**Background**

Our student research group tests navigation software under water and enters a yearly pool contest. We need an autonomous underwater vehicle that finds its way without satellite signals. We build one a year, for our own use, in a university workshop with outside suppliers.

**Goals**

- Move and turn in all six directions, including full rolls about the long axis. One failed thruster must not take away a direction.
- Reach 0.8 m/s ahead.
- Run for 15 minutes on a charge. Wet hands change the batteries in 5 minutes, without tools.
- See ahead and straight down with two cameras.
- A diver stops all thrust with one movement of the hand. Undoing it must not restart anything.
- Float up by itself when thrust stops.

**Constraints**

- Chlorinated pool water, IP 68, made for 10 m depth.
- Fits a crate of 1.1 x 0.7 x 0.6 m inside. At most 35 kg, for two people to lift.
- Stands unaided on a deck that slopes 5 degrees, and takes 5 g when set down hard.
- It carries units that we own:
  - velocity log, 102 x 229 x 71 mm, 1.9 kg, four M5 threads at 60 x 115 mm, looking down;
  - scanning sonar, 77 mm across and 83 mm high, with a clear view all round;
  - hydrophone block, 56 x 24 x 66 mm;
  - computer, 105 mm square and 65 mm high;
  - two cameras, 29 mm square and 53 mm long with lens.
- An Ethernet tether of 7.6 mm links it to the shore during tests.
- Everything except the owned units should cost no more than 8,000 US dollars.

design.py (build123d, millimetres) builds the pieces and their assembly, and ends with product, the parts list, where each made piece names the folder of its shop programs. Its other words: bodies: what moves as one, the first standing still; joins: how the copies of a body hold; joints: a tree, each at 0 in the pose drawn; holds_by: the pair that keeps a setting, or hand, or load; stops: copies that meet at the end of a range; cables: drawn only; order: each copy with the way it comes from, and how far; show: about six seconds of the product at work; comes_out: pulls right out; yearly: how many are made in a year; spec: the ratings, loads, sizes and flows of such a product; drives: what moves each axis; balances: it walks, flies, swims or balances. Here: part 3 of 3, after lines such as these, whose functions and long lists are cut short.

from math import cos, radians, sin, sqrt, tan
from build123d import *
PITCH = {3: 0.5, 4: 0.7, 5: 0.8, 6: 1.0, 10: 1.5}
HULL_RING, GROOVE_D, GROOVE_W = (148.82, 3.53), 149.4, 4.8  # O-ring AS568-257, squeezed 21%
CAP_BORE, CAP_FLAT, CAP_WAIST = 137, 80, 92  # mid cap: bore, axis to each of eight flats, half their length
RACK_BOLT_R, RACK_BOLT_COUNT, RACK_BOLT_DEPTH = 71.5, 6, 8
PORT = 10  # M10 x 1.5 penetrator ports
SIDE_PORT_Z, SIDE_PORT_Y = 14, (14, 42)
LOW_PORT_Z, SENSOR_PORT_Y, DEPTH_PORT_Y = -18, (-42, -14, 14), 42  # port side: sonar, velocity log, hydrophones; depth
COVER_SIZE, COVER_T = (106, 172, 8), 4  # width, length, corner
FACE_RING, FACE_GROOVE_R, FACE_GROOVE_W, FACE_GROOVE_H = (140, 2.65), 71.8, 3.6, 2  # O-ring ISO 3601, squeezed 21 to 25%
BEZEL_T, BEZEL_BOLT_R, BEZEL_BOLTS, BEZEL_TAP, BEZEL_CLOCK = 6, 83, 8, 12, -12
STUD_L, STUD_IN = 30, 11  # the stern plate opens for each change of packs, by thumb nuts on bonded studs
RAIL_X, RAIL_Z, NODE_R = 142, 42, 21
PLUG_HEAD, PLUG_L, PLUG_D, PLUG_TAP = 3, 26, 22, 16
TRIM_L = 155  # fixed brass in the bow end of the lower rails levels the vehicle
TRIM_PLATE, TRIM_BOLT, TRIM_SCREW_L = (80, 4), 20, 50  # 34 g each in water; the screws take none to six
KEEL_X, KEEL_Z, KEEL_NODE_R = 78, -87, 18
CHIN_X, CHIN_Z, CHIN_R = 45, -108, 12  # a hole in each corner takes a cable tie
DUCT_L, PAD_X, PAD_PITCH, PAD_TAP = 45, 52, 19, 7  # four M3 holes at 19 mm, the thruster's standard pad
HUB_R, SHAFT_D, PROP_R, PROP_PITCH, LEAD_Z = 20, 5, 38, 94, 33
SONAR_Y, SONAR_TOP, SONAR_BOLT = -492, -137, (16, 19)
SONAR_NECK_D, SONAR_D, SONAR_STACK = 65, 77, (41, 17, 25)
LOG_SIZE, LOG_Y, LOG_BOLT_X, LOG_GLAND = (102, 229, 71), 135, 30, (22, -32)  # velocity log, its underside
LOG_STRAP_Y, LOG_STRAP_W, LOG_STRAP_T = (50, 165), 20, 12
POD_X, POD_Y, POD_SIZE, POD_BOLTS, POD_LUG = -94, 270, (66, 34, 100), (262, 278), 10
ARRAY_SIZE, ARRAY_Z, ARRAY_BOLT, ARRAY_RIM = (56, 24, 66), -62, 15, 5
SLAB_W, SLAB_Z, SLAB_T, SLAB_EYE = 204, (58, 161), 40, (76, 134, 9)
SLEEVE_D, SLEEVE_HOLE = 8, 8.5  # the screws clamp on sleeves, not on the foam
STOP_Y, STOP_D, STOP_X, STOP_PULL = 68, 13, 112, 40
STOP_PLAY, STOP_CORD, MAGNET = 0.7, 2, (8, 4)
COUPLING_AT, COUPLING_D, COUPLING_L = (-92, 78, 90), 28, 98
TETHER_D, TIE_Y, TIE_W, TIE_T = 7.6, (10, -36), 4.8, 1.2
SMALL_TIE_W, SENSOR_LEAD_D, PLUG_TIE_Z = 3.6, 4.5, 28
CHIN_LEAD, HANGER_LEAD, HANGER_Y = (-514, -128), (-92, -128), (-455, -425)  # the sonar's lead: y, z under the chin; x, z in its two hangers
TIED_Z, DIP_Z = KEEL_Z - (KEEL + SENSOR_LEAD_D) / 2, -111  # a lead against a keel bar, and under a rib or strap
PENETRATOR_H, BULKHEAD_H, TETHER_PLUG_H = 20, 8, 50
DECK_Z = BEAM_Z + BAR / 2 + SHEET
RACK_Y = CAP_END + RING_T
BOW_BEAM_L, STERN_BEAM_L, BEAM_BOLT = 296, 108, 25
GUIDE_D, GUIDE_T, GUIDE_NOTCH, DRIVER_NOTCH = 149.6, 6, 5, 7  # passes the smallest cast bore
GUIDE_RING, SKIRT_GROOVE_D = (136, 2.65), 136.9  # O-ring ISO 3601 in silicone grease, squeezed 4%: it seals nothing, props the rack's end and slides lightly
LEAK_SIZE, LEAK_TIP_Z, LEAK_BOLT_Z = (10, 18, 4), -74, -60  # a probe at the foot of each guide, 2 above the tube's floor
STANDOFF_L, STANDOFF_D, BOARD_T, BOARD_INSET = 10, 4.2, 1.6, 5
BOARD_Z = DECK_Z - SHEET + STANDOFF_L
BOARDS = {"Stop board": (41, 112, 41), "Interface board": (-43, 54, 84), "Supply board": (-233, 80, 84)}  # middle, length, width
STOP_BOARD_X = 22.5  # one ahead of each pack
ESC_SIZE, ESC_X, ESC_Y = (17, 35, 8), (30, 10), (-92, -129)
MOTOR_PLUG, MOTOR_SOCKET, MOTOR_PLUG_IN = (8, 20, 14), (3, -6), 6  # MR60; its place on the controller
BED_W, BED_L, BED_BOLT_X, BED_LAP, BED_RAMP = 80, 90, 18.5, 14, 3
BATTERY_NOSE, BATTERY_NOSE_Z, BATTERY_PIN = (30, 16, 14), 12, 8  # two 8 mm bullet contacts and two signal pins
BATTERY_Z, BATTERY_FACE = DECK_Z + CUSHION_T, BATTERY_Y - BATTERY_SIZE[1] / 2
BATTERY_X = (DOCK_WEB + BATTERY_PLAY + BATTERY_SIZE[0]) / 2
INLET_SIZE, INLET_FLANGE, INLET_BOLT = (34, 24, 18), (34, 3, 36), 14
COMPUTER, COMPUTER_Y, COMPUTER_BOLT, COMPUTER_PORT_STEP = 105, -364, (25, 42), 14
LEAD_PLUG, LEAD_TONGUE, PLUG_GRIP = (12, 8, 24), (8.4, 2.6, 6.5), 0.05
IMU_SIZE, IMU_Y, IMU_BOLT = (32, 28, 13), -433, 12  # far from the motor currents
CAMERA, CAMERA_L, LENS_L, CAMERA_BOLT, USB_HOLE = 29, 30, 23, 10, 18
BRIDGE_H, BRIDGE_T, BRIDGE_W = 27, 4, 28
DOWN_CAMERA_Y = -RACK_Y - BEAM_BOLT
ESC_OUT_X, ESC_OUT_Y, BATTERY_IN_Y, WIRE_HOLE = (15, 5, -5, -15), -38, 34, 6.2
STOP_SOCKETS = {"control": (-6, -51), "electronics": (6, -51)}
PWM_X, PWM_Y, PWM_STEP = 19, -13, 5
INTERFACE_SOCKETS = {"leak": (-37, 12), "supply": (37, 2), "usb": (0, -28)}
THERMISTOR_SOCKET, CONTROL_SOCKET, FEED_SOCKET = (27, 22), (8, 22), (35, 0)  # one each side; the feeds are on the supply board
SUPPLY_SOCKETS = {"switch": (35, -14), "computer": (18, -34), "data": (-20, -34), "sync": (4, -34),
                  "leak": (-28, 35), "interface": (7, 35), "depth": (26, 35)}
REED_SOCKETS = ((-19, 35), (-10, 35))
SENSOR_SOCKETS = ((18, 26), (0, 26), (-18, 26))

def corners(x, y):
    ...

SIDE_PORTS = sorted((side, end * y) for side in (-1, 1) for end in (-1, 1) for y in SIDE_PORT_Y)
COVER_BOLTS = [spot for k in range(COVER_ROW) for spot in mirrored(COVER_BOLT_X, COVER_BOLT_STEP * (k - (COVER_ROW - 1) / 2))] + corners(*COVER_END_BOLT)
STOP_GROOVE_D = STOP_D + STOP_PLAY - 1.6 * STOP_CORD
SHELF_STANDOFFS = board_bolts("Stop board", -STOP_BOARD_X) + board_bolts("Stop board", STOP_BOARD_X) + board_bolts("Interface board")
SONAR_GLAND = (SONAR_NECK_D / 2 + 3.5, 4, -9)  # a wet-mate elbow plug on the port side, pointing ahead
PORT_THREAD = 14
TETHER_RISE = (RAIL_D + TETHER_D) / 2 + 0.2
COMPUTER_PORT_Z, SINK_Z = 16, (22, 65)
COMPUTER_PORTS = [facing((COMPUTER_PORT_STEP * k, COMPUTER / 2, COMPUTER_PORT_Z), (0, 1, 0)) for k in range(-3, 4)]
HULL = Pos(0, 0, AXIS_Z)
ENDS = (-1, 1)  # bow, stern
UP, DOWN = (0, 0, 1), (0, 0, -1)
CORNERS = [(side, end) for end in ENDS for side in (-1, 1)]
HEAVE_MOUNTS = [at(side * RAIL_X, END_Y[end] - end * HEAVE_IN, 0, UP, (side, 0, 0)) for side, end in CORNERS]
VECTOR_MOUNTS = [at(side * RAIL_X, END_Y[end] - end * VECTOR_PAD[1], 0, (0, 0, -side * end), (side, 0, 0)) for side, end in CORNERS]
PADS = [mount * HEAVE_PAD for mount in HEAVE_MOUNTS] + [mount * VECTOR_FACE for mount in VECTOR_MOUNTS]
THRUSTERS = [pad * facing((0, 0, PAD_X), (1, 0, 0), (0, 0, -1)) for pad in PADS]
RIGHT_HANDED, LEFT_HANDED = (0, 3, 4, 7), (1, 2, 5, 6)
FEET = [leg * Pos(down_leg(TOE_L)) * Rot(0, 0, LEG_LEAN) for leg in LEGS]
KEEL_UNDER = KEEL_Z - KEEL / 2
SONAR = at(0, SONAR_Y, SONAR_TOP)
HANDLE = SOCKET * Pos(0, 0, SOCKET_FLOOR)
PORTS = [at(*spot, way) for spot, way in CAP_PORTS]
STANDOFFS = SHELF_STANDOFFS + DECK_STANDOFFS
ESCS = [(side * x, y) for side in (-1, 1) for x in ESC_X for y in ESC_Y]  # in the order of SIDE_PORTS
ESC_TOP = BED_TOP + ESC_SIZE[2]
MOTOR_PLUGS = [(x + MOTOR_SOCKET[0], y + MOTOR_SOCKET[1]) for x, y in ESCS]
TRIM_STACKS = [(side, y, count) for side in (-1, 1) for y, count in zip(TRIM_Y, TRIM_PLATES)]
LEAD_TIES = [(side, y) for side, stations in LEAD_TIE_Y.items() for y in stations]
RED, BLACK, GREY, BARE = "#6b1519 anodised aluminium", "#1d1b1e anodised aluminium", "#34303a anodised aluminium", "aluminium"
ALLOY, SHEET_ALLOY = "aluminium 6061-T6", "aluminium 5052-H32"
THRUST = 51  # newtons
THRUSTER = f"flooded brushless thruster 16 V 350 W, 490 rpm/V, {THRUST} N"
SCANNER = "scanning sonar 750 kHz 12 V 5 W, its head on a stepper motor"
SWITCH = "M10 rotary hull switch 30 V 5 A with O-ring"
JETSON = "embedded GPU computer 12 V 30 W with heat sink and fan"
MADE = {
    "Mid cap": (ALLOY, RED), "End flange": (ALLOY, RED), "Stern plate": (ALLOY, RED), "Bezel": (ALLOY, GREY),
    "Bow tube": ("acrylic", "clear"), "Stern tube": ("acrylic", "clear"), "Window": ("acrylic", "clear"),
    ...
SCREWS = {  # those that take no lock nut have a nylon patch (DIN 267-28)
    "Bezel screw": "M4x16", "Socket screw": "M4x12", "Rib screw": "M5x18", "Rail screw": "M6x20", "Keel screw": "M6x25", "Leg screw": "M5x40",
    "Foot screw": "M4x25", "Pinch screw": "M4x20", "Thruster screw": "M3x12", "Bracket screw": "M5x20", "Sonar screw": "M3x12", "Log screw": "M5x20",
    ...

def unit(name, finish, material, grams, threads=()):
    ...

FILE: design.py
def holes(size, spots, way, depth):
    return [{"male": False, "d": size, "pitch": PITCH[size], "from": list(spot), "to": list(Vector(spot) + Vector(way) * depth)} for spot in spots]


def fitting(name, finish, grams, material=ALLOY):
    return unit(name, finish, material, grams, [{"male": True, "d": PORT, "pitch": PITCH[PORT], "from": [0, 0, 0], "to": [0, 0, -PORT_THREAD]}])


STAINLESS = {"material": "stainless steel 316", "finish": "stainless steel"}
pieces = {
    **{name: {"folder": name.lower().replace(" ", "_"), "material": material, "finish": finish} for name, (material, finish) in MADE.items()},
    **{name: {"bought": f"ISO4762 {size}", **STAINLESS} for name, size in SCREWS.items()},
    "Shelf screw": {"bought": "ISO10642 M4x12", **STAINLESS},
    "Beam screw": {"bought": "ISO10642 M4x12", **STAINLESS},
    "Trim screw": {"bought": f"ISO4017 M5x{TRIM_SCREW_L}", **STAINLESS},
    "Inlet screw": {"bought": "TAPPING 2.9x9.5", **STAINLESS},
    "Probe screw": {"bought": "TAPPING 2.9x9.5", **STAINLESS},
    "Stern stud": {"bought": f"ROD M4x{STUD_L}", **STAINLESS},

    "Thumb nut": {"bought": "DIN466 M4", **STAINLESS},
    "Pinch nut": {"bought": "ISO10511 M4", **STAINLESS},
    "Foot nut": {"bought": "ISO10511 M4", **STAINLESS},
    "Leg nut": {"bought": "ISO7040 M5", **STAINLESS},
    "Trim nut": {"bought": "ISO7040 M5", **STAINLESS},
    "Leg washer": {"bought": "ISO7089 M5", **STAINLESS},
    "Keel washer": unit("large washer ISO 7093 6.4 x 18", "stainless steel", "stainless steel 316", 3),
    "Float washer": unit("large washer ISO 7093 4.3 x 12", "stainless steel", "stainless steel 316", 1),
    "Float sleeve": unit(f"round spacer {SLEEVE_D} x 4.3 x {SLAB_T}", BARE, ALLOY, 2),
    "Standoff": {"bought": f"STANDOFF M3x{STANDOFF_L}"},
    "Stop magnet": {"bought": f"MAGNET {MAGNET[0]}x{MAGNET[1]}"},  # epoxy-coated against the water
    "Hull seal": {"bought": "ORING {}x{}".format(*HULL_RING), "material": "rubber NBR"},  # drawn stretched into its groove
    "Face seal": {"bought": "ORING {}x{}".format(*FACE_RING), "material": "rubber NBR"},
    "Cover seal": unit("O-ring {} x {}".format(*FACE_RING), "black rubber", "rubber NBR", 3),
    "Guide ring": {"bought": "ORING {}x{}".format(*GUIDE_RING), "material": "rubber NBR"},  # drawn stretched into its groove
    "Friction ring": {"bought": f"ORING {STOP_GROOVE_D:g}x{STOP_CORD}", "material": "rubber NBR"},
    "Thruster duct": unit(THRUSTER, "#17161a plastic", "PC", 135, holes(3, [(PAD_X, y, z) for y, z in corners(PAD_PITCH / 2, PAD_PITCH / 2)], (-1, 0, 0), PAD_TAP)),
    "Thruster base": unit(THRUSTER, "#17161a plastic", "PC", 24),
    "Thruster nose": unit(THRUSTER, "#17161a plastic", "PC", 34),
    "Thruster stator": unit(THRUSTER, "copper", "copper", 46),
    "Thruster sleeve": unit(THRUSTER, "white plastic", "acetal (POM)", 1),
    "Thruster rotor": unit(THRUSTER, "stainless steel", "stainless steel 316", 60),
    "Thruster collar": unit(THRUSTER, "stainless steel", "stainless steel 316", 4),
    "Right propeller": unit(THRUSTER, "#3f68b8 plastic", "PC", 16),
    "Left propeller": unit(THRUSTER, "#3f68b8 plastic", "PC", 16),
    "Sonar housing": unit(SCANNER, BLACK, ALLOY, 150, holes(3, [(x, y, 0) for x, y in corners(*SONAR_BOLT)], DOWN, 6)),
    "Sonar ring": unit(SCANNER, "#2a5cae anodised aluminium", ALLOY, 90),
    "Sonar boot": unit(SCANNER, "black plastic", "PVC", 110),
    "Sonar motor": unit(SCANNER, "stainless steel", "stainless steel 304", 110),
    "Sonar transducer": unit(SCANNER, "brass", "brass C360", 50),
    "Velocity log": unit("Doppler velocity log 600 kHz 12 V 3 W, 10 Hz, with trigger input", "#17161a plastic", "acetal (POM)", 1900,
                         holes(5, [(x, y - LOG_Y, 0) for y in LOG_STRAP_Y for x in (-LOG_BOLT_X, LOG_BOLT_X)], DOWN, 10)),
    "Hydrophone array": unit("potted three-element hydrophone array with preamplifier and digitiser 12 V 0.5 W", "#1d3a55 plastic", "PVC", 150,
                             holes(3, [(x, ARRAY_SIZE[1], 0) for x in (-ARRAY_BOLT, ARRAY_BOLT)], (0, -1, 0), 8)),
    "Thruster penetrator": fitting("M10 cable penetrator with O-ring, for 6.3 mm cable", BLACK, 14),
    "Sensor penetrator": fitting("M10 cable penetrator with O-ring, for 4.5 mm cable", BLACK, 14),
    "Depth sensor": fitting("M10 pressure sensor 30 bar 5 V, I2C, with O-ring", RED, 12),
    "Reed switch": fitting("M10 reed switch 30 V 0.5 A, normally open, with O-ring", BLACK, 8),
    "Power switch": fitting(SWITCH, BLACK, 12),
    "Power knob": unit(SWITCH, BLACK, ALLOY, 7),
    "Vent plug": fitting("M10 vacuum vent with plug and O-ring", BLACK, 15),
    "Relief valve": fitting("M10 pressure relief valve 0.7 bar with O-ring", BLACK, 18),
    "Tether bulkhead": fitting("eight-pin wet-mate Ethernet connector, M10 bulkhead and plug", "stainless steel", 45, "stainless steel 316"),
    "Tether plug": unit("eight-pin wet-mate Ethernet connector, M10 bulkhead and plug", "#8b9aa3 plastic", "acetal (POM)", 50),
    "Tether coupling": unit("potted in-line Ethernet tether coupling 28 x 100", "#2c2c26 plastic", "PVC", 90),
    "Battery": unit("lithium polymer battery 14.8 V 10 Ah 15C with protection board, thermistor and built-in 150 A docking socket", "#27384f plastic", "PVC", 860),
    "Tether tie": {**unit("cable tie 4.8 x 200", "#e8e0c8 plastic", "PA6", 1), "flexible": True},
    "Plug tie": {**unit("cable tie 3.6 x 140", "black plastic", "PA6", 1), "flexible": True},
    "Lead tie": {**unit("cable tie 3.6 x 100", "black plastic", "PA6", 1), "flexible": True},
    "Chin tie": {**unit("cable tie 3.6 x 120", "black plastic", "PA6", 1), "flexible": True},
    "Hanger tie": {**unit("cable tie 3.6 x 200", "black plastic", "PA6", 1), "flexible": True},
    "Battery inlet": unit("anti-spark panel plug, two 8 mm bullets and two signal pins, 150 A continuous", "#e8b820 plastic", "PA6", 36),
    "Motor plug": unit("MR60 three-pole plug 30 A", "#e8b820 plastic", "PA6", 5),
    "Lead plug": unit("moulded plug of a ready-made lead", "black plastic", "PVC", 4),
    "Speed controller": unit("reversing brushless speed controller 7 to 26 V 30 A with MR60 socket", "#2454a6 plastic", "PVC", 16),
    "Computer carrier": unit(JETSON, "#1e2a22 plastic", "FR4", 280, holes(3, [(x, y, 0) for x, y in corners(*COMPUTER_BOLT)], UP, 7)),
    "Computer heat sink": unit(JETSON, BARE, ALLOY, 340),
    "Computer fan": unit(JETSON, "black plastic", "ABS", 30),
    "Inertial unit": unit("attitude and heading reference unit 5 V 0.5 W, 400 Hz, with sync output", "#e4701e paint", ALLOY, 12, holes(3, [(x, 0, 0) for x in (-IMU_BOLT, IMU_BOLT)], UP, 7)),
    "Camera": unit("USB 3 machine vision camera 5 V 3 W with 4 mm lens", "#3a3d42 paint", ALLOY, 95, holes(3, [(x, y, 0) for x, y in corners(CAMERA_BOLT, CAMERA_BOLT)], UP, 7)),
    "Leak probe": unit("screw-on leak sensor probe 5 V", "#d8c24a plastic", "ABS", 2),
}


def copies(name, *numbers):
    return [f"{name}-{n}" for n in numbers]


def span(name, first, count):
    return copies(name, *range(first, first + count))


def way(place, local=UP):
    """A place's own axis in the product's frame."""
    return [round(v, 6) for v in (place * Pos(local)).position - place.position]


DRIVES = [f"{'bow' if end < 0 else 'stern'} {'starboard' if side < 0 else 'port'} {kind}" for kind in ("heave", "vector") for side, end in CORNERS]
PROPELLERS = {k: f"{hand} propeller-{n + 1}" for hand, units in (("Right", RIGHT_HANDED), ("Left", LEFT_HANDED)) for n, k in enumerate(units)}
MOUNTS = span("Heave mount", 1, 4) + span("Vector mount", 1, 4)
RAILS_OF = {-1: copies("Rail", 1, 3), 1: copies("Rail", 2, 4)}


# ---------------------------------------------------------------- cables
def cable(d, finish, points, bend=None):
    """A cable through corner points (from the hull's axis), each corner rounded."""
    points = [Vector(p) for p in points]
    ways = [(b - a).normalized() for a, b in zip(points, points[1:])]
    through = [(points[0], ways[0])]
    for corner, u, v in zip(points[1:], ways, ways[1:]):
        reach = (bend or 3.3 * d) * tan(radians(u.get_angle(v)) / 2)
        through += [(corner - u * reach, u), (corner + v * reach, v)]
    through.append((points[-1], ways[-1]))
    return {"d": d, "finish": finish, "through": [["frame", [round(v, 2) for v in p + HULL.position], [round(v, 4) for v in u]] for p, u in through]}


BOARD_TOP, PORT_INSIDE, WALL_LANE = BOARD_Z + BOARD_T, CAP_FLAT - PORT_THREAD, 50


def socket_at(board, spot, side=0):
    return (spot[0] + side * STOP_BOARD_X, BOARDS[board][0] + spot[1], BOARD_TOP)


def arch(d, finish, start, end, height, via=()):
    """Up from one socket, across at a height, and down into another."""
    return cable(d, finish, [start, (*start[:2], height), *[(x, y, height) for x, y in via], (*end[:2], height), end])


def thruster_lead(k):
    """Three phases: from the motor, between the rails, through the mid rib and a penetrator, to its plug in the cap's bow mouth."""
    side, end = CORNERS[k % 4]
    place = HULL.inverse() * THRUSTERS[k]
    start, knee = ((place * Pos(x, 0, LEAD_Z)).position for x in (HUB_R, HUB_R + (13 if k < 4 else 34)))
    if k < 4:
        lane, port, turn = side * (RAIL_X - 12), end * SIDE_PORT_Y[1], (start.Y - end * 82, SIDE_PORT_Z)
    else:
        lane, port, turn = side * (RAIL_X - 1), end * SIDE_PORT_Y[0], (knee.Y, 0)
    x, y = MOTOR_PLUGS[SIDE_PORTS.index((side, port))]
    height = SIDE_PORT_Z + 12 * (y < ESC_Y[1])  # a lead to the front row passes over its neighbour
    if end > 0:  # the stern leads keep to the wall until they have passed the fuses
        inside = [(side * 46, port, SIDE_PORT_Z), *[(side * 46, 4, height)] * (k < 4), (x, -26, height), (x, y, height)]
    elif k < 4:
        inside = [(x, port, height), (x, y, height)]
    else:
        inside = [(x - 3 * side, port, SIDE_PORT_Z), (x, port - 36, height), (x, y, height)]
    return cable(6.3, "black rubber", [start, knee, (lane, *turn), (lane, port, SIDE_PORT_Z), *inside, (x, y, ESC_TOP + MOTOR_PLUG[2])])


def computer_lead(d, finish, points, port):
    """Down in front of the computer's row of sockets, and into the plug in one of them."""
    x, back, z = COMPUTER_PORT_STEP * port, COMPUTER_Y + COMPUTER / 2 + LEAD_PLUG[2], DECK_Z + COMPUTER_PORT_Z
    drop = back + 3.5 * d
    return cable(d, finish, [*points, (x, drop, points[-1][2]), (x, drop, z), (x, back, z)])


def rise(start, height):
    return [start, (*start[:2], height)]


def wall_way(side, y, height, socket, lane=WALL_LANE):
    """From a low port, forward along the cap's wall at a height, and out through the bow ring to a socket of the supply board."""
    x, end, above = side * lane, socket_at("Supply board", socket), height + 18
    return [(side * PORT_INSIDE, y, LOW_PORT_Z), (x, y, LOW_PORT_Z), (x, y - 26, height), (x, -RACK_Y, above), (x, end[1], above), (*end[:2], above), end]


def sensor_lead(finish, outside, k):
    """From a wet sensor, under the hull and up to its penetrator."""
    y, z, x = SENSOR_PORT_Y[k], outside[-1][2], CAP_FLAT + PENETRATOR_H + 17
    return cable(SENSOR_LEAD_D, finish, [*outside, (outside[-1][0], y, z), (x, y, z), (x, y, LOW_PORT_Z), *wall_way(1, y, LOW_PORT_Z + 7 * k, SENSOR_SOCKETS[k])[1:]])


def twin(d, finish, points):
    """Two wires side by side."""
    return [cable(d, finish, [Vector(p) + (0, pin, pin * (n < len(points) - 1)) for n, p in enumerate(points)]) for pin in (-0.8 * d, 0.8 * d)]


def inlet_lead(d, finish, side, pin, height, end, via=()):
    points = [(side * BATTERY_X + pin, BATTERY_FACE - INLET_SIZE[1], height), *via]
    return cable(d, finish, [*points, (*end[:2], points[-1][2]), end])


def controller_leads(n):
    """A speed controller's twin supply lead to the stop board, and its pulse lead to the interface board."""
    (x, y), side, k = ESCS[n], SIDE_PORTS[n][0], n % 4
    aft = y + ESC_SIZE[1] / 2
    return [arch(5.5, "red rubber", (x - 4.5, aft - 5, ESC_TOP), socket_at("Stop board", (side * ESC_OUT_X[k], ESC_OUT_Y), side), 7 * (k % 2) - 1),
            arch(1.6, "white rubber", (x + 7, aft - 3, ESC_TOP), socket_at("Interface board", (side * PWM_X, PWM_Y + PWM_STEP * (k - 1.5))), 2 * k - 19, [(x + 7.5, -67.5 if side > 0 else -69.5)])]


def pack_leads(side):
    """One side's inlet to its stop board, and from there the control lead and the feed for the electronics."""
    control, feed = (socket_at("Stop board", spot, side) for spot in STOP_SOCKETS.values())
    heat_in, control_in, feed_in = (socket_at(board, (side * x, y)) for board, (x, y) in
                                    (("Interface board", THERMISTOR_SOCKET), ("Interface board", CONTROL_SOCKET), ("Supply board", FEED_SOCKET)))
    return [*[inlet_lead(8.5, finish, side, pin, BATTERY_NOSE_Z, socket_at("Stop board", (pin, BATTERY_IN_Y), side))
              for finish, pin in (("red rubber", BATTERY_PIN), ("black rubber", -BATTERY_PIN))],
            inlet_lead(1.6, "white rubber", side, 0, BATTERY_NOSE_Z - 6, heat_in, [(side * BATTERY_X, 120, BATTERY_NOSE_Z - 6), (side, 100, -12), (side, -18, -12)]),
            arch(2, "yellow rubber", control, control_in, -18),
            arch(3.5, "red rubber", feed, feed_in, -7, [(side * 46, -32), (side * 43, -200)])]


INTERFACE_SOCKET, SUPPLY_SOCKET = ({name: socket_at(board, spot) for name, spot in sockets.items()} for board, sockets in
                                   (("Interface board", INTERFACE_SOCKETS), ("Supply board", SUPPLY_SOCKETS)))
SONAR_LEAD, LOG_Z, POD_Z = Vector(0, SONAR_Y, SONAR_TOP) + SONAR_GLAND, KEEL_UNDER - LOG_STRAP_T + LOG_GLAND[1], KEEL_UNDER + ARRAY_Z
USB_MOUTH = Vector(INTERFACE_SOCKET["usb"]) + (0, 0, 5)
IMU_TOP, CAMERA_PLUG_Y = DECK_Z + IMU_SIZE[2], -RACK_Y - BOW_BEAM_L - GUIDE_T + LEAD_PLUG[2]
BOW_PROBE, STERN_PROBE = ((-LEAK_SIZE[0] / 2, end * (RACK_Y + length - LEAK_SIZE[2] / 2), LEAK_BOLT_Z + 2) for end, length in zip(ENDS, (BOW_BEAM_L, STERN_BEAM_L)))
TETHER_TOP, TETHER_Z = CAP_FLAT + COVER_T + BULKHEAD_H + TETHER_PLUG_H + 14, RAIL_Z + TETHER_RISE * cos(radians(16))
SONAR_WAY = [SONAR_LEAD, SONAR_LEAD + (1, -20, 1), (16, SONAR_Y - 39, -140), (-14, SONAR_Y - 39, -137), (9 - CHIN_X, *CHIN_LEAD), (-13 - CHIN_X, *CHIN_LEAD),
             *[(HANGER_LEAD[0], y, HANGER_LEAD[1]) for y in (HANGER_Y[0] - 25, HANGER_Y[1] + 10)], (-KEEL_X, -360, -144), (-KEEL_X, -295, -144),
             (-KEEL_X, -240, TIED_Z), (-KEEL_X, -135, TIED_Z), (KEEL_X, -135, DIP_Z), (KEEL_X, -98, DIP_Z), (KEEL_X, -78, TIED_Z)]
SONAR_PIGTAIL = [Vector(0, SONAR_Y, SONAR_TOP) + p for p in ((-27, 24, -SONAR_STACK[0]), (-35, 31, -3), (-4, 54, -3), (SONAR_GLAND[0], 54, SONAR_GLAND[2]))] + [SONAR_LEAD + (0, 18, 0)]
POD_WAY = [(POD_X, POD_Y + ARRAY_SIZE[1], POD_Z), (POD_X, POD_Y + 56, POD_Z), (-56, POD_Y + 56, POD_Z + 10), (-56, 255, -122), (-70, 200, DIP_Z), (-70, 156, DIP_Z),
           (-KEEL_X, 140, TIED_Z), (-KEEL_X, 124, TIED_Z), (-KEEL_X, 110, DIP_Z), (-70, 70, DIP_Z), (-70, 38, DIP_Z), (-KEEL_X, 18, TIED_Z), (-KEEL_X, -26, TIED_Z), (KEEL_X, -26, TIED_Z)]


def probe_lead(start, lane, socket):
    """From a leak probe, round the starboard beam and along the rack."""
    _, y, z = start
    return cable(1.6, "green rubber", [start, (-42, y, z + 2), (-lane, y, -44), (-lane, y, -14), (-lane, socket[1], -14), (*socket[:2], -14), socket])


# Thruster rails, starboard and port: each side's pack, 14.8 V, 10 Ah, 150 A -> inlet, 150 A -> 90 mm of 16 mm2 silicone wire
#   -> its stop board: bolted 125 A fuse, current shunts, stop transistors, four 30 A fuses -> XT60 and twin 2.5 mm2 -> four 30 A speed controllers
#   -> MR60 and three-core leads -> that side's four thrusters, 22 A each at full thrust and 25.7 A at their peak torque.
#   Any one manoeuvre at full thrust draws 44 A a side, all eight thrusters together 88 A, and with peak torque and the electronics 106 A.
#   These ten fuses lift straight out through the hand hole under the fuse cover.
# Stop: the handle's two magnets close two reed switches, in series with the interface board's optocoupler; any one opens both rails.
#   An open reed also clears a latch there, which holds the optocoupler off and blocks all eight pulse trains, so a shorted transistor runs no thruster.
#   Putting the handle back starts nothing: the computer must send neutral and raise the enable line anew. It reads handle, latch and both rails.
# Electronics rail: both packs, each through a 7 A fuse and a diode on its stop board, 14.8 V, 3.3 A -> supply board and power switch.
#   An overload trips the supply board's 5 A polymer fuse, which resets itself; the soldered 7 A fuses clear a dead short.
#   14.8 V, 2.5 A: computer (it takes 9 to 20 V) with its fan, cameras and inertial unit.
#   12 V, 0.7 A: sonar with its stepper and encoder, velocity log, hydrophone array.
#   5 V, 0.2 A: interface board, which sends each speed controller its pulses, and reads the depth sensor, both leak probes,
#   and each pack's current and voltage (control lead) and thermistor (inlet's signal pins). On a leak, 14 V or 55 C the vehicle surfaces.
# The computer reads both cameras, the inertial unit and the interface board by USB, and talks to the shore by the tether.
# The inertial unit triggers the velocity log through the sync lead.
# Hull leads pass their glands bare and are drawn out of the hand hole, where their plugs are fitted; then the glands are tightened.
#   Both racks are wired on the bench. All that joins them to the hull and to each other unplugs at the hand hole or the cap's bow mouth.
#   The Ethernet lead has a loop under the fuse cover, so that this can be laid aside.
# Each leak probe's lead ends in a two-pin JST PH plug, which no other lead has; thermistors, reed switches and the sync lead have two-pin JST XH.
# The wet sensors talk RS-485 through the supply board's data socket; the USB adapter in that lead is drawn as plain cable
# The keyed plugs at the boards are left out, and twin or many-core leads are drawn as one round cable
cables = [
    *[thruster_lead(k) for k in range(8)],
    *[lead for n in range(8) for lead in controller_leads(n)],
    *pack_leads(-1), *pack_leads(1),
    arch(3, "yellow rubber", INTERFACE_SOCKET["supply"], SUPPLY_SOCKET["interface"], -13, [(42, -60), (42, -150), (26, -194)]),
    *twin(2.5, "red rubber", wall_way(1, STOP_Y, -8, SUPPLY_SOCKETS["switch"], WALL_LANE + 6)),
    cable(2.5, "green rubber", wall_way(1, DEPTH_PORT_Y, 1, SUPPLY_SOCKETS["depth"])),
    *[wire for end, socket in zip(ENDS, REED_SOCKETS) for wire in twin(1.4, "yellow rubber", wall_way(-1, end * STOP_Y, 4 * end - 12, socket))],
    probe_lead(BOW_PROBE, 57, SUPPLY_SOCKET["leak"]),
    probe_lead(STERN_PROBE, 55, INTERFACE_SOCKET["leak"]),
    arch(1.6, "yellow rubber", (12, IMU_Y + 8, IMU_TOP), SUPPLY_SOCKET["sync"], 30),
    computer_lead(2.5, "black rubber", rise((-12, IMU_Y + 8, IMU_TOP), 30), -1),
    computer_lead(3.5, "black rubber", [(0, CAMERA_PLUG_Y, 0), *rise((0, CAMERA_PLUG_Y + 12, 0), 36)], -2),
    computer_lead(3.5, "black rubber", rise((0, DOWN_CAMERA_Y, DECK_Z + BRIDGE_H + LEAD_PLUG[2]), 26), 1),
    computer_lead(3.5, "black rubber", [USB_MOUTH, *rise((USB_MOUTH.X, USB_MOUTH.Y - 13, USB_MOUTH.Z), 36)], 2),
    computer_lead(3.5, "grey rubber", rise(SUPPLY_SOCKET["data"], 4), -3),
    computer_lead(3.5, "red rubber", rise(SUPPLY_SOCKET["computer"], 4), 3),
    computer_lead(4.5, "#1c4fae rubber", [(0, 0, PORT_INSIDE + COVER_T), (0, 0, 50), (-10, 65, 50), (24, 65, 50), (24, -60, 46), (0, -120, 44)], 0),
    cable(6, "black rubber", SONAR_PIGTAIL),  # the sonar's own lead, from its ring to its plug
    sensor_lead("#aeb6ba rubber", SONAR_WAY, 0),
    sensor_lead("black rubber", [(LOG_GLAND[0], LOG_Y - LOG_SIZE[1] / 2 - 14, LOG_Z)], 1),
    sensor_lead("black rubber", POD_WAY, 2),
    cable(7, "#1c4fae rubber", [(0, 0, TETHER_TOP), (-4, 3, 208), (-46, 39, 245), (-90, 76, 222), (*COUPLING_AT[:2], COUPLING_AT[2] + COUPLING_L + 6)], bend=42),
    cable(TETHER_D, "#c9d63a rubber", [(*COUPLING_AT[:2], COUPLING_AT[2] - 10), (*COUPLING_AT[:2], TETHER_Z), (4.6 - RAIL_X, 34, TETHER_Z), (4.6 - RAIL_X, -50, TETHER_Z),
                                       (-116, -74, 70), (-140, -104, 88), (-168, -76, 72), (-4.6 - RAIL_X, -50, TETHER_Z), (-4.6 - RAIL_X, 36, TETHER_Z),
                                       (-200, 40, 86), (-300, 0, 94), (-420, 0, 95), (-520, 0, 109)], bend=23),
]

# ---------------------------------------------------------------- order of assembly
FORE, AFT, PORTWARD, STARBOARD = [0, -1, 0], [0, 1, 0], [1, 0, 0], [-1, 0, 0]
PLUG_WAY = [[0, 8, 0], [0, 0, 100]]  # out of one of the computer's sockets


def put(names, origin=None, travel=30):
    names = [names] if isinstance(names, str) else names
    return {"put": names, **({"from": list(origin), "travel": travel} if origin else {})}


def built(name, steps, origin, travel):
    """Put together on the bench, then fitted as one."""
    return [{"group": name, "steps": steps}, put("@" + name, origin, travel)]


def thruster_steps(k):
    mount = (HEAVE_MOUNTS + VECTOR_MOUNTS)[k]
    parts = [f"Thruster {part}-{k + 1}" for part in ("duct", "base", "nose", "stator", "rotor", "collar")] + span("Thruster sleeve", 2 * k + 1, 2) + [PROPELLERS[k]]
    steps = [put(MOUNTS[k]), put(f"Pinch nut-{2 * k + 1}", way(mount, DOWN), 12), put(f"Pinch nut-{2 * k + 2}", way(mount), 12),
             put(parts, way(PADS[k])), put(span("Thruster screw", 4 * k + 1, 4), way(PADS[k], DOWN), 50)]
    return [*built(DRIVES[k] + " unit", steps, (0, CORNERS[k % 4][1], 0), 160),
            put(f"Pinch screw-{2 * k + 1}", way(mount)), put(f"Pinch screw-{2 * k + 2}", way(mount, DOWN))]


def end_cap_steps(n, out, closure):
    inward = [-v for v in out]
    steps = [put(f"End flange-{n + 1}"), put(f"Hull seal-{5 + 2 * n}", inward), put(f"Hull seal-{6 + 2 * n}", inward), put(f"Face seal-{n + 1}", out),
             *[put(names, out) for names in closure]]
    return built(("bow", "stern")[n] + " cap", steps, out, 80)


def leg_steps(k):
    side, end = CORNERS[k]
    out, first = (side, 0, 0), 1 + 4 * (side > 0) + 2 * (end > 0)
    steps = [put(f"Leg-{k + 1}"), put(f"Foot-{k + 1}", way(FEET[k], (0, -1, 0)), 40), put(f"Foot screw-{k + 1}", out), put(f"Foot nut-{k + 1}", (-side, 0, 0))]
    return [*built(f"leg {k + 1}", steps, DOWN, 30), put(span("Leg washer", first, 2), out, 14),
            put(span("Leg screw", first, 2), out, 45), put(span("Leg nut", first, 2), (-side, 0, 0), 14)]


def trim_steps(k):
    side, _, count = TRIM_STACKS[k]
    first = 1 + sum(stack[2] for stack in TRIM_STACKS[:k])
    return [*[put(name, (-side, 0, 0), 20) for name in span("Trim plate", first, count)], put(span("Trim screw", 2 * k + 1, 2), (side, 0, 0), 55),
            put(span("Trim nut", 2 * k + 1, 2), (-side, 0, 0))]


order = [
    put("Mid cap-1"),
    put(span("Thruster penetrator", 1, 4) + span("Reed switch", 1, 2), STARBOARD), put(span("Thruster penetrator", 5, 4), PORTWARD),
    put(span("Sensor penetrator", 1, 3) + ["Depth sensor-1"], PORTWARD), put(["Power switch-1", "Power knob-1"], PORTWARD),
    put("Stop socket-1", STARBOARD), put(span("Socket screw", 1, 2), STARBOARD),
    put("Mid rib-1", FORE, 60), put(span("Rib screw", 1, 8), FORE), put("Mid rib-2", AFT, 60), put(span("Rib screw", 9, 8), AFT),
    put("Hull seal-1", FORE), put("Hull seal-2", FORE), put("Hull seal-3", AFT), put("Hull seal-4", AFT),

    # All that has a lead into the hull comes while the cap is empty and open at both ends.
    *[step for k in range(1, 5) for step in built(f"rail {k}", [put(f"Rail-{k}"), *[put(f"Trim weight-{k}", FORE, TRIM_L + PLUG_L)] * (k < 3),
                                                                  put(f"Rail plug-{k}", FORE), put(f"Rail plug-{k + 4}", AFT)], AFT, 630)],
    put(span("Keel bar", 1, 2), AFT, 620),
    *[step for k in range(len(TRIM_STACKS)) for step in trim_steps(k)],
    *[step for k in range(8) for step in thruster_steps(k)],
    *built("velocity log", [put("Velocity log-1"), put(span("Log strap", 1, 2), UP), put(span("Log screw", 1, 4), UP)], DOWN, 40), put(span("Strap screw", 1, 4), DOWN),
    *built("hydrophones", [put("Hydrophone pod-1"), put("Hydrophone array-1", FORE), put(span("Array screw", 1, 2), AFT)], STARBOARD, 40), put(span("Pod screw", 1, 2), STARBOARD),
    *[step for k in range(4) for step in leg_steps(k)],

    *built("stern rack", [
        put("Shelf-1"), put(span("Standoff", 1, 12), DOWN), put(span("Stern beam", 1, 2), DOWN), put(span("Shelf screw", 1, 4), UP),
        put("Rack ring-2", FORE, 240), put(span("Beam screw", 3, 2), FORE), put("Battery cushion-1", UP),
        *built("dock", [put("Battery dock-1"), put(span("Battery inlet", 1, 2), FORE), put(span("Inlet screw", 1, 4), FORE)], AFT, 180),
        put(span("Dock screw", 1, 2), STARBOARD), put(span("Dock screw", 3, 2), PORTWARD),
        *built("stern probe", [put("Stern guide-1"), put("Leak probe-2", FORE), put("Probe screw-2", FORE)], AFT, 70), put(span("Guide screw", 3, 2), AFT),
        put([*span("Stop board", 1, 2), "Interface board-1"], UP), put(span("Board screw", 1, 12), UP)], AFT, 320),
    put(span("Rack screw", RACK_BOLT_COUNT + 1, RACK_BOLT_COUNT), AFT), put("Guide ring-2", AFT),
    *built("bow rack", [
        put("Deck-1"), put(span("Standoff", 13, 4), DOWN), put(span("Bow beam", 1, 2), DOWN), put(span("Deck screw", 1, 2), UP),
        put("Rack ring-1", AFT), put(span("Beam screw", 1, 2), AFT),
        put("Controller bed-1", AFT), put(span("Bed screw", 1, 2), FORE), put(span("Speed controller", 1, 8), UP),
        *built("down camera", [put("Camera bridge-1"), put("Camera-2", DOWN, 40), put(span("Camera screw", 5, 4), UP)], UP, 60), put(span("Bridge screw", 1, 2), UP),
        put("Inertial unit-1", UP), put(span("Unit screw", 5, 2), DOWN),
        *built("bow camera", [put("Bow guide-1"), put("Camera-1", FORE), put(span("Camera screw", 1, 4), AFT), put("Lead plug-8", AFT),
                              put("Leak probe-1", AFT), put("Probe screw-1", AFT)], FORE, 30), put(span("Guide screw", 1, 2), FORE),
        put(["Computer carrier-1", "Computer heat sink-1", "Computer fan-1"], UP, 80), put(span("Unit screw", 1, 4), DOWN),
        put("Supply board-1", UP), put(span("Board screw", 13, 4), UP),
        {"put": copies("Lead plug", 1, 2, 3, 5, 6, 7), "path": PLUG_WAY}, put("Lead plug-9", UP)], FORE, BED_L + 10),
    put(span("Rack screw", 1, RACK_BOLT_COUNT), FORE), put("Guide ring-1", FORE),
    {"put": span("Motor plug", 1, 8), "path": [[0, 0, 30], [0, 85, 0], [0, 0, 110]]},
    put("Cover seal-1", UP), *built("top", [put("Fuse cover-1"), put(["Tether bulkhead-1", "Tether plug-1"], UP)], UP, 40),
    put(span("Cover screw", 1, len(COVER_BOLTS)), UP), {"put": ["Lead plug-4"], "path": PLUG_WAY},

    put("Bow tube-1", FORE, 400), put("Stern tube-1", AFT, 200),
    *end_cap_steps(0, FORE, ["Window-1", "Bezel-1", span("Bezel screw", 1, BEZEL_BOLTS)]),
    *end_cap_steps(1, AFT, [span("Stern stud", 1, BEZEL_BOLTS)]),
    *[step for k in (1, 2) for step in built(f"float {k}", [put(f"Side float-{k}"), put(f"Float bar-{k}", DOWN)], UP, 60)], put(span("Float bar screw", 1, 2), FORE),
    *[step for n, out in enumerate((FORE, AFT)) for step in (
        put(f"End rib-{n + 1}", out, 80), put(span("Rail cap", 4 * n + 1, 4), out), put(span("Rail screw", 4 * n + 1, 4), out),
        put(span("Keel washer", 2 * n + 1, 2), out), put(span("Keel screw", 2 * n + 1, 2), out))],
    put(span("Float bar screw", 3, 2), AFT), put("Stern float-1", AFT, 60), put(span("Float sleeve", 1, 2), AFT, 50),
    put(span("Float washer", 1, 2), AFT), put(span("Float screw", 1, 2), AFT, 55),
    *built("sonar", [put([f"Sonar {part}-1" for part in ("housing", "ring", "boot", "motor", "transducer")]), put("Sonar bracket-1", UP), put(span("Sonar screw", 1, 4), UP)], DOWN, 40),
    put(span("Bracket screw", 1, 2), FORE),  # the sonar's lead, already in its gland, plugs into it outside
    *built("tether clip", [put("Tether clip-1"), put("Pinch nut-17", AFT, 10)], UP, 60), put(span("Clip screw", 1, 2), FORE),
    put("Tether coupling-1", UP, 40), put("Pinch screw-17", FORE),
    {"put": span("Tether tie", 1, 2) + span("Plug tie", 1, 2) + span("Lead tie", 1, len(LEAD_TIES)) + span("Hanger tie", 1, len(HANGER_Y)) + ["Chin tie-1"], "in_place": "tied"},
    put(span("Battery", 1, 2), AFT, 200),
    *built("stern lid", [put("Stern plate-1"), put(["Vent plug-1", "Relief valve-1"], AFT), put("Battery buffer-1", FORE)], AFT, 60), put(span("Thumb nut", 1, BEZEL_BOLTS), AFT),
    *built("stop handle", [put("Stop handle-1"), put(span("Stop magnet", 1, 2), PORTWARD), put(span("Friction ring", 1, 2), PORTWARD)], STARBOARD, 20),
]


# Thrust of each unit toward its own nose, in the order of DRIVES. The upright units' noses point up, the level ones' out and amidships.
MANOEUVRES = {
    "dive": (-1, -1, -1, -1, 0, 0, 0, 0),
    "run ahead": (0, 0, 0, 0, -1, -1, 1, 1),
    "sway to port": (0, 0, 0, 0, -1, 1, -1, 1),
    "turn to starboard": (0, 0, 0, 0, 1, -1, -1, 1),
    "lift the nose": (1, 1, -1, -1, 0, 0, 0, 0),
    "barrel roll": (1, -1, 1, -1, 0, 0, 0, 0),
}


def after(count):
    """Joint angles after so many manoeuvres of two turns each; left-handed propellers run the other way."""
    thrusts = [sum(column) for column in zip(*list(MANOEUVRES.values())[:count])]
    angles = {name: 720 * thrusts[k] * (1 if k in RIGHT_HANDED else -1) for k, name in enumerate(DRIVES)}
    return angles | {"sonar scan": 360 * count / len(MANOEUVRES)}


product = {
    "name": "Autonomous underwater vehicle",
    "yearly": 1,
    "pieces": pieces,
    "bodies": {
        "frame": [],
        **{name: [f"Thruster rotor-{k + 1}", f"Thruster collar-{k + 1}", PROPELLERS[k]] for k, name in enumerate(DRIVES)},
        "power knob": ["Power knob-1"],
        "sonar head": ["Sonar transducer-1"],
        "stop handle": ["Stop handle-1", *span("Stop magnet", 1, 2), *span("Friction ring", 1, 2)],
    },
    "joins": [
        *[[f"Rail plug-{k + 1}", f"Rail-{k % 4 + 1}", "glue"] for k in range(8)], *[[f"Trim weight-{k}", f"Rail-{k}", "glue"] for k in (1, 2)],
        *[[name, "End flange-2", "glue"] for name in span("Stern stud", 1, BEZEL_BOLTS)],
        *[[mount, rail_name, "clamp"] for k, mount in enumerate(MOUNTS) for rail_name in RAILS_OF[CORNERS[k % 4][0]]],
        ["Tether clip-1", "Tether coupling-1", "clamp"], *[[name, "Rail-3", "tie"] for name in span("Tether tie", 1, 2)],
        ["Plug tie-1", "Tether coupling-1", "tie"], ["Plug tie-2", "Tether plug-1", "tie"], ["Chin tie-1", "End rib-1", "tie"],
        *[[name, "Keel bar-1", "tie"] for name in span("Hanger tie", 1, len(HANGER_Y))],
        *[[f"Lead tie-{k}", f"Keel bar-{1 + (side > 0)}", "tie"] for k, (side, _) in enumerate(LEAD_TIES, 1)],
        *[[f"Standoff-{k + 1}", "Shelf-1" if spot in SHELF_STANDOFFS else "Deck-1", "press"] for k, spot in enumerate(STANDOFFS)],  # self-clinching
        *[[name, "Controller bed-1", "glue"] for name in span("Speed controller", 1, 8)],  # thermal adhesive
        *[[f"Motor plug-{k}", f"Speed controller-{k}", "press"] for k in range(1, 9)],
        *[[f"Lead plug-{k}", name, "press"] for k, name in enumerate(["Computer carrier-1"] * len(COMPUTER_PORTS) + span("Camera", 1, 2), 1)],
        ["Battery cushion-1", "Shelf-1", "glue"], ["Battery buffer-1", "Stern plate-1", "glue"],
        *[[f"Side float-{k}", f"Float bar-{k}", "glue"] for k in (1, 2)],
        *[[name, "Stop handle-1", "glue"] for name in span("Stop magnet", 1, 2)],
    ],
    "joints": [
        *[{"name": name, "type": "hinge", "on": "frame", "moves": name, "at": list(place.position), "axis": way(place)} for name, place in zip(DRIVES, THRUSTERS)],
        {"name": "sonar scan", "type": "hinge", "on": "frame", "moves": "sonar head", "at": list((SONAR * Pos(0, 0, -30)).position), "axis": list(UP)},
        {"name": "power", "type": "hinge", "on": "frame", "moves": "power knob", "at": list(PORTS[12].position), "axis": PORTWARD, "range": [0, 90],  # on at 0
         "holds_by": ["Power knob-1", "Power switch-1"]},
        {"name": "stop", "type": "slide", "on": "frame", "moves": "stop handle", "at": list(HANDLE.position), "axis": STARBOARD, "range": [0, STOP_PULL],
         "comes_out": True, "holds_by": ["Friction ring-1", "Stop socket-1"]},
    ],
    "stops": [{"joint": "stop", "at": 0, "between": ["Stop handle-1", "Stop socket-1"]}],
    "drives": [
        *[{"joint": name, "by": [f"Thruster stator-{k + 1}", f"Thruster rotor-{k + 1}"], "rated": 0.43, "peak": 0.5, "speed": 22800} for k, name in enumerate(DRIVES)],
        {"joint": "sonar scan", "by": ["Sonar motor-1", "Sonar transducer-1"], "rated": 0.04, "peak": 0.06, "speed": 100},
    ],
    "balances": True,
    "cables": cables,
    "order": order,
    "show": [
        *[{"move": after(k + 1), "seconds": 1, "steady": True} for k in range(len(MANOEUVRES))],
        {"move": {"stop": STOP_PULL}, "seconds": 0.6},
    ],
    "spec": {"grams": 28000, "volts": 14.8, "ip": 68, "run_hours": 0.25,  # made for 10 m of water
             "loads": [{"on": f"Thruster duct-{k + 1}", "newtons": THRUST, "way": way(THRUSTERS[k])} for k in (0, 4)]},
}
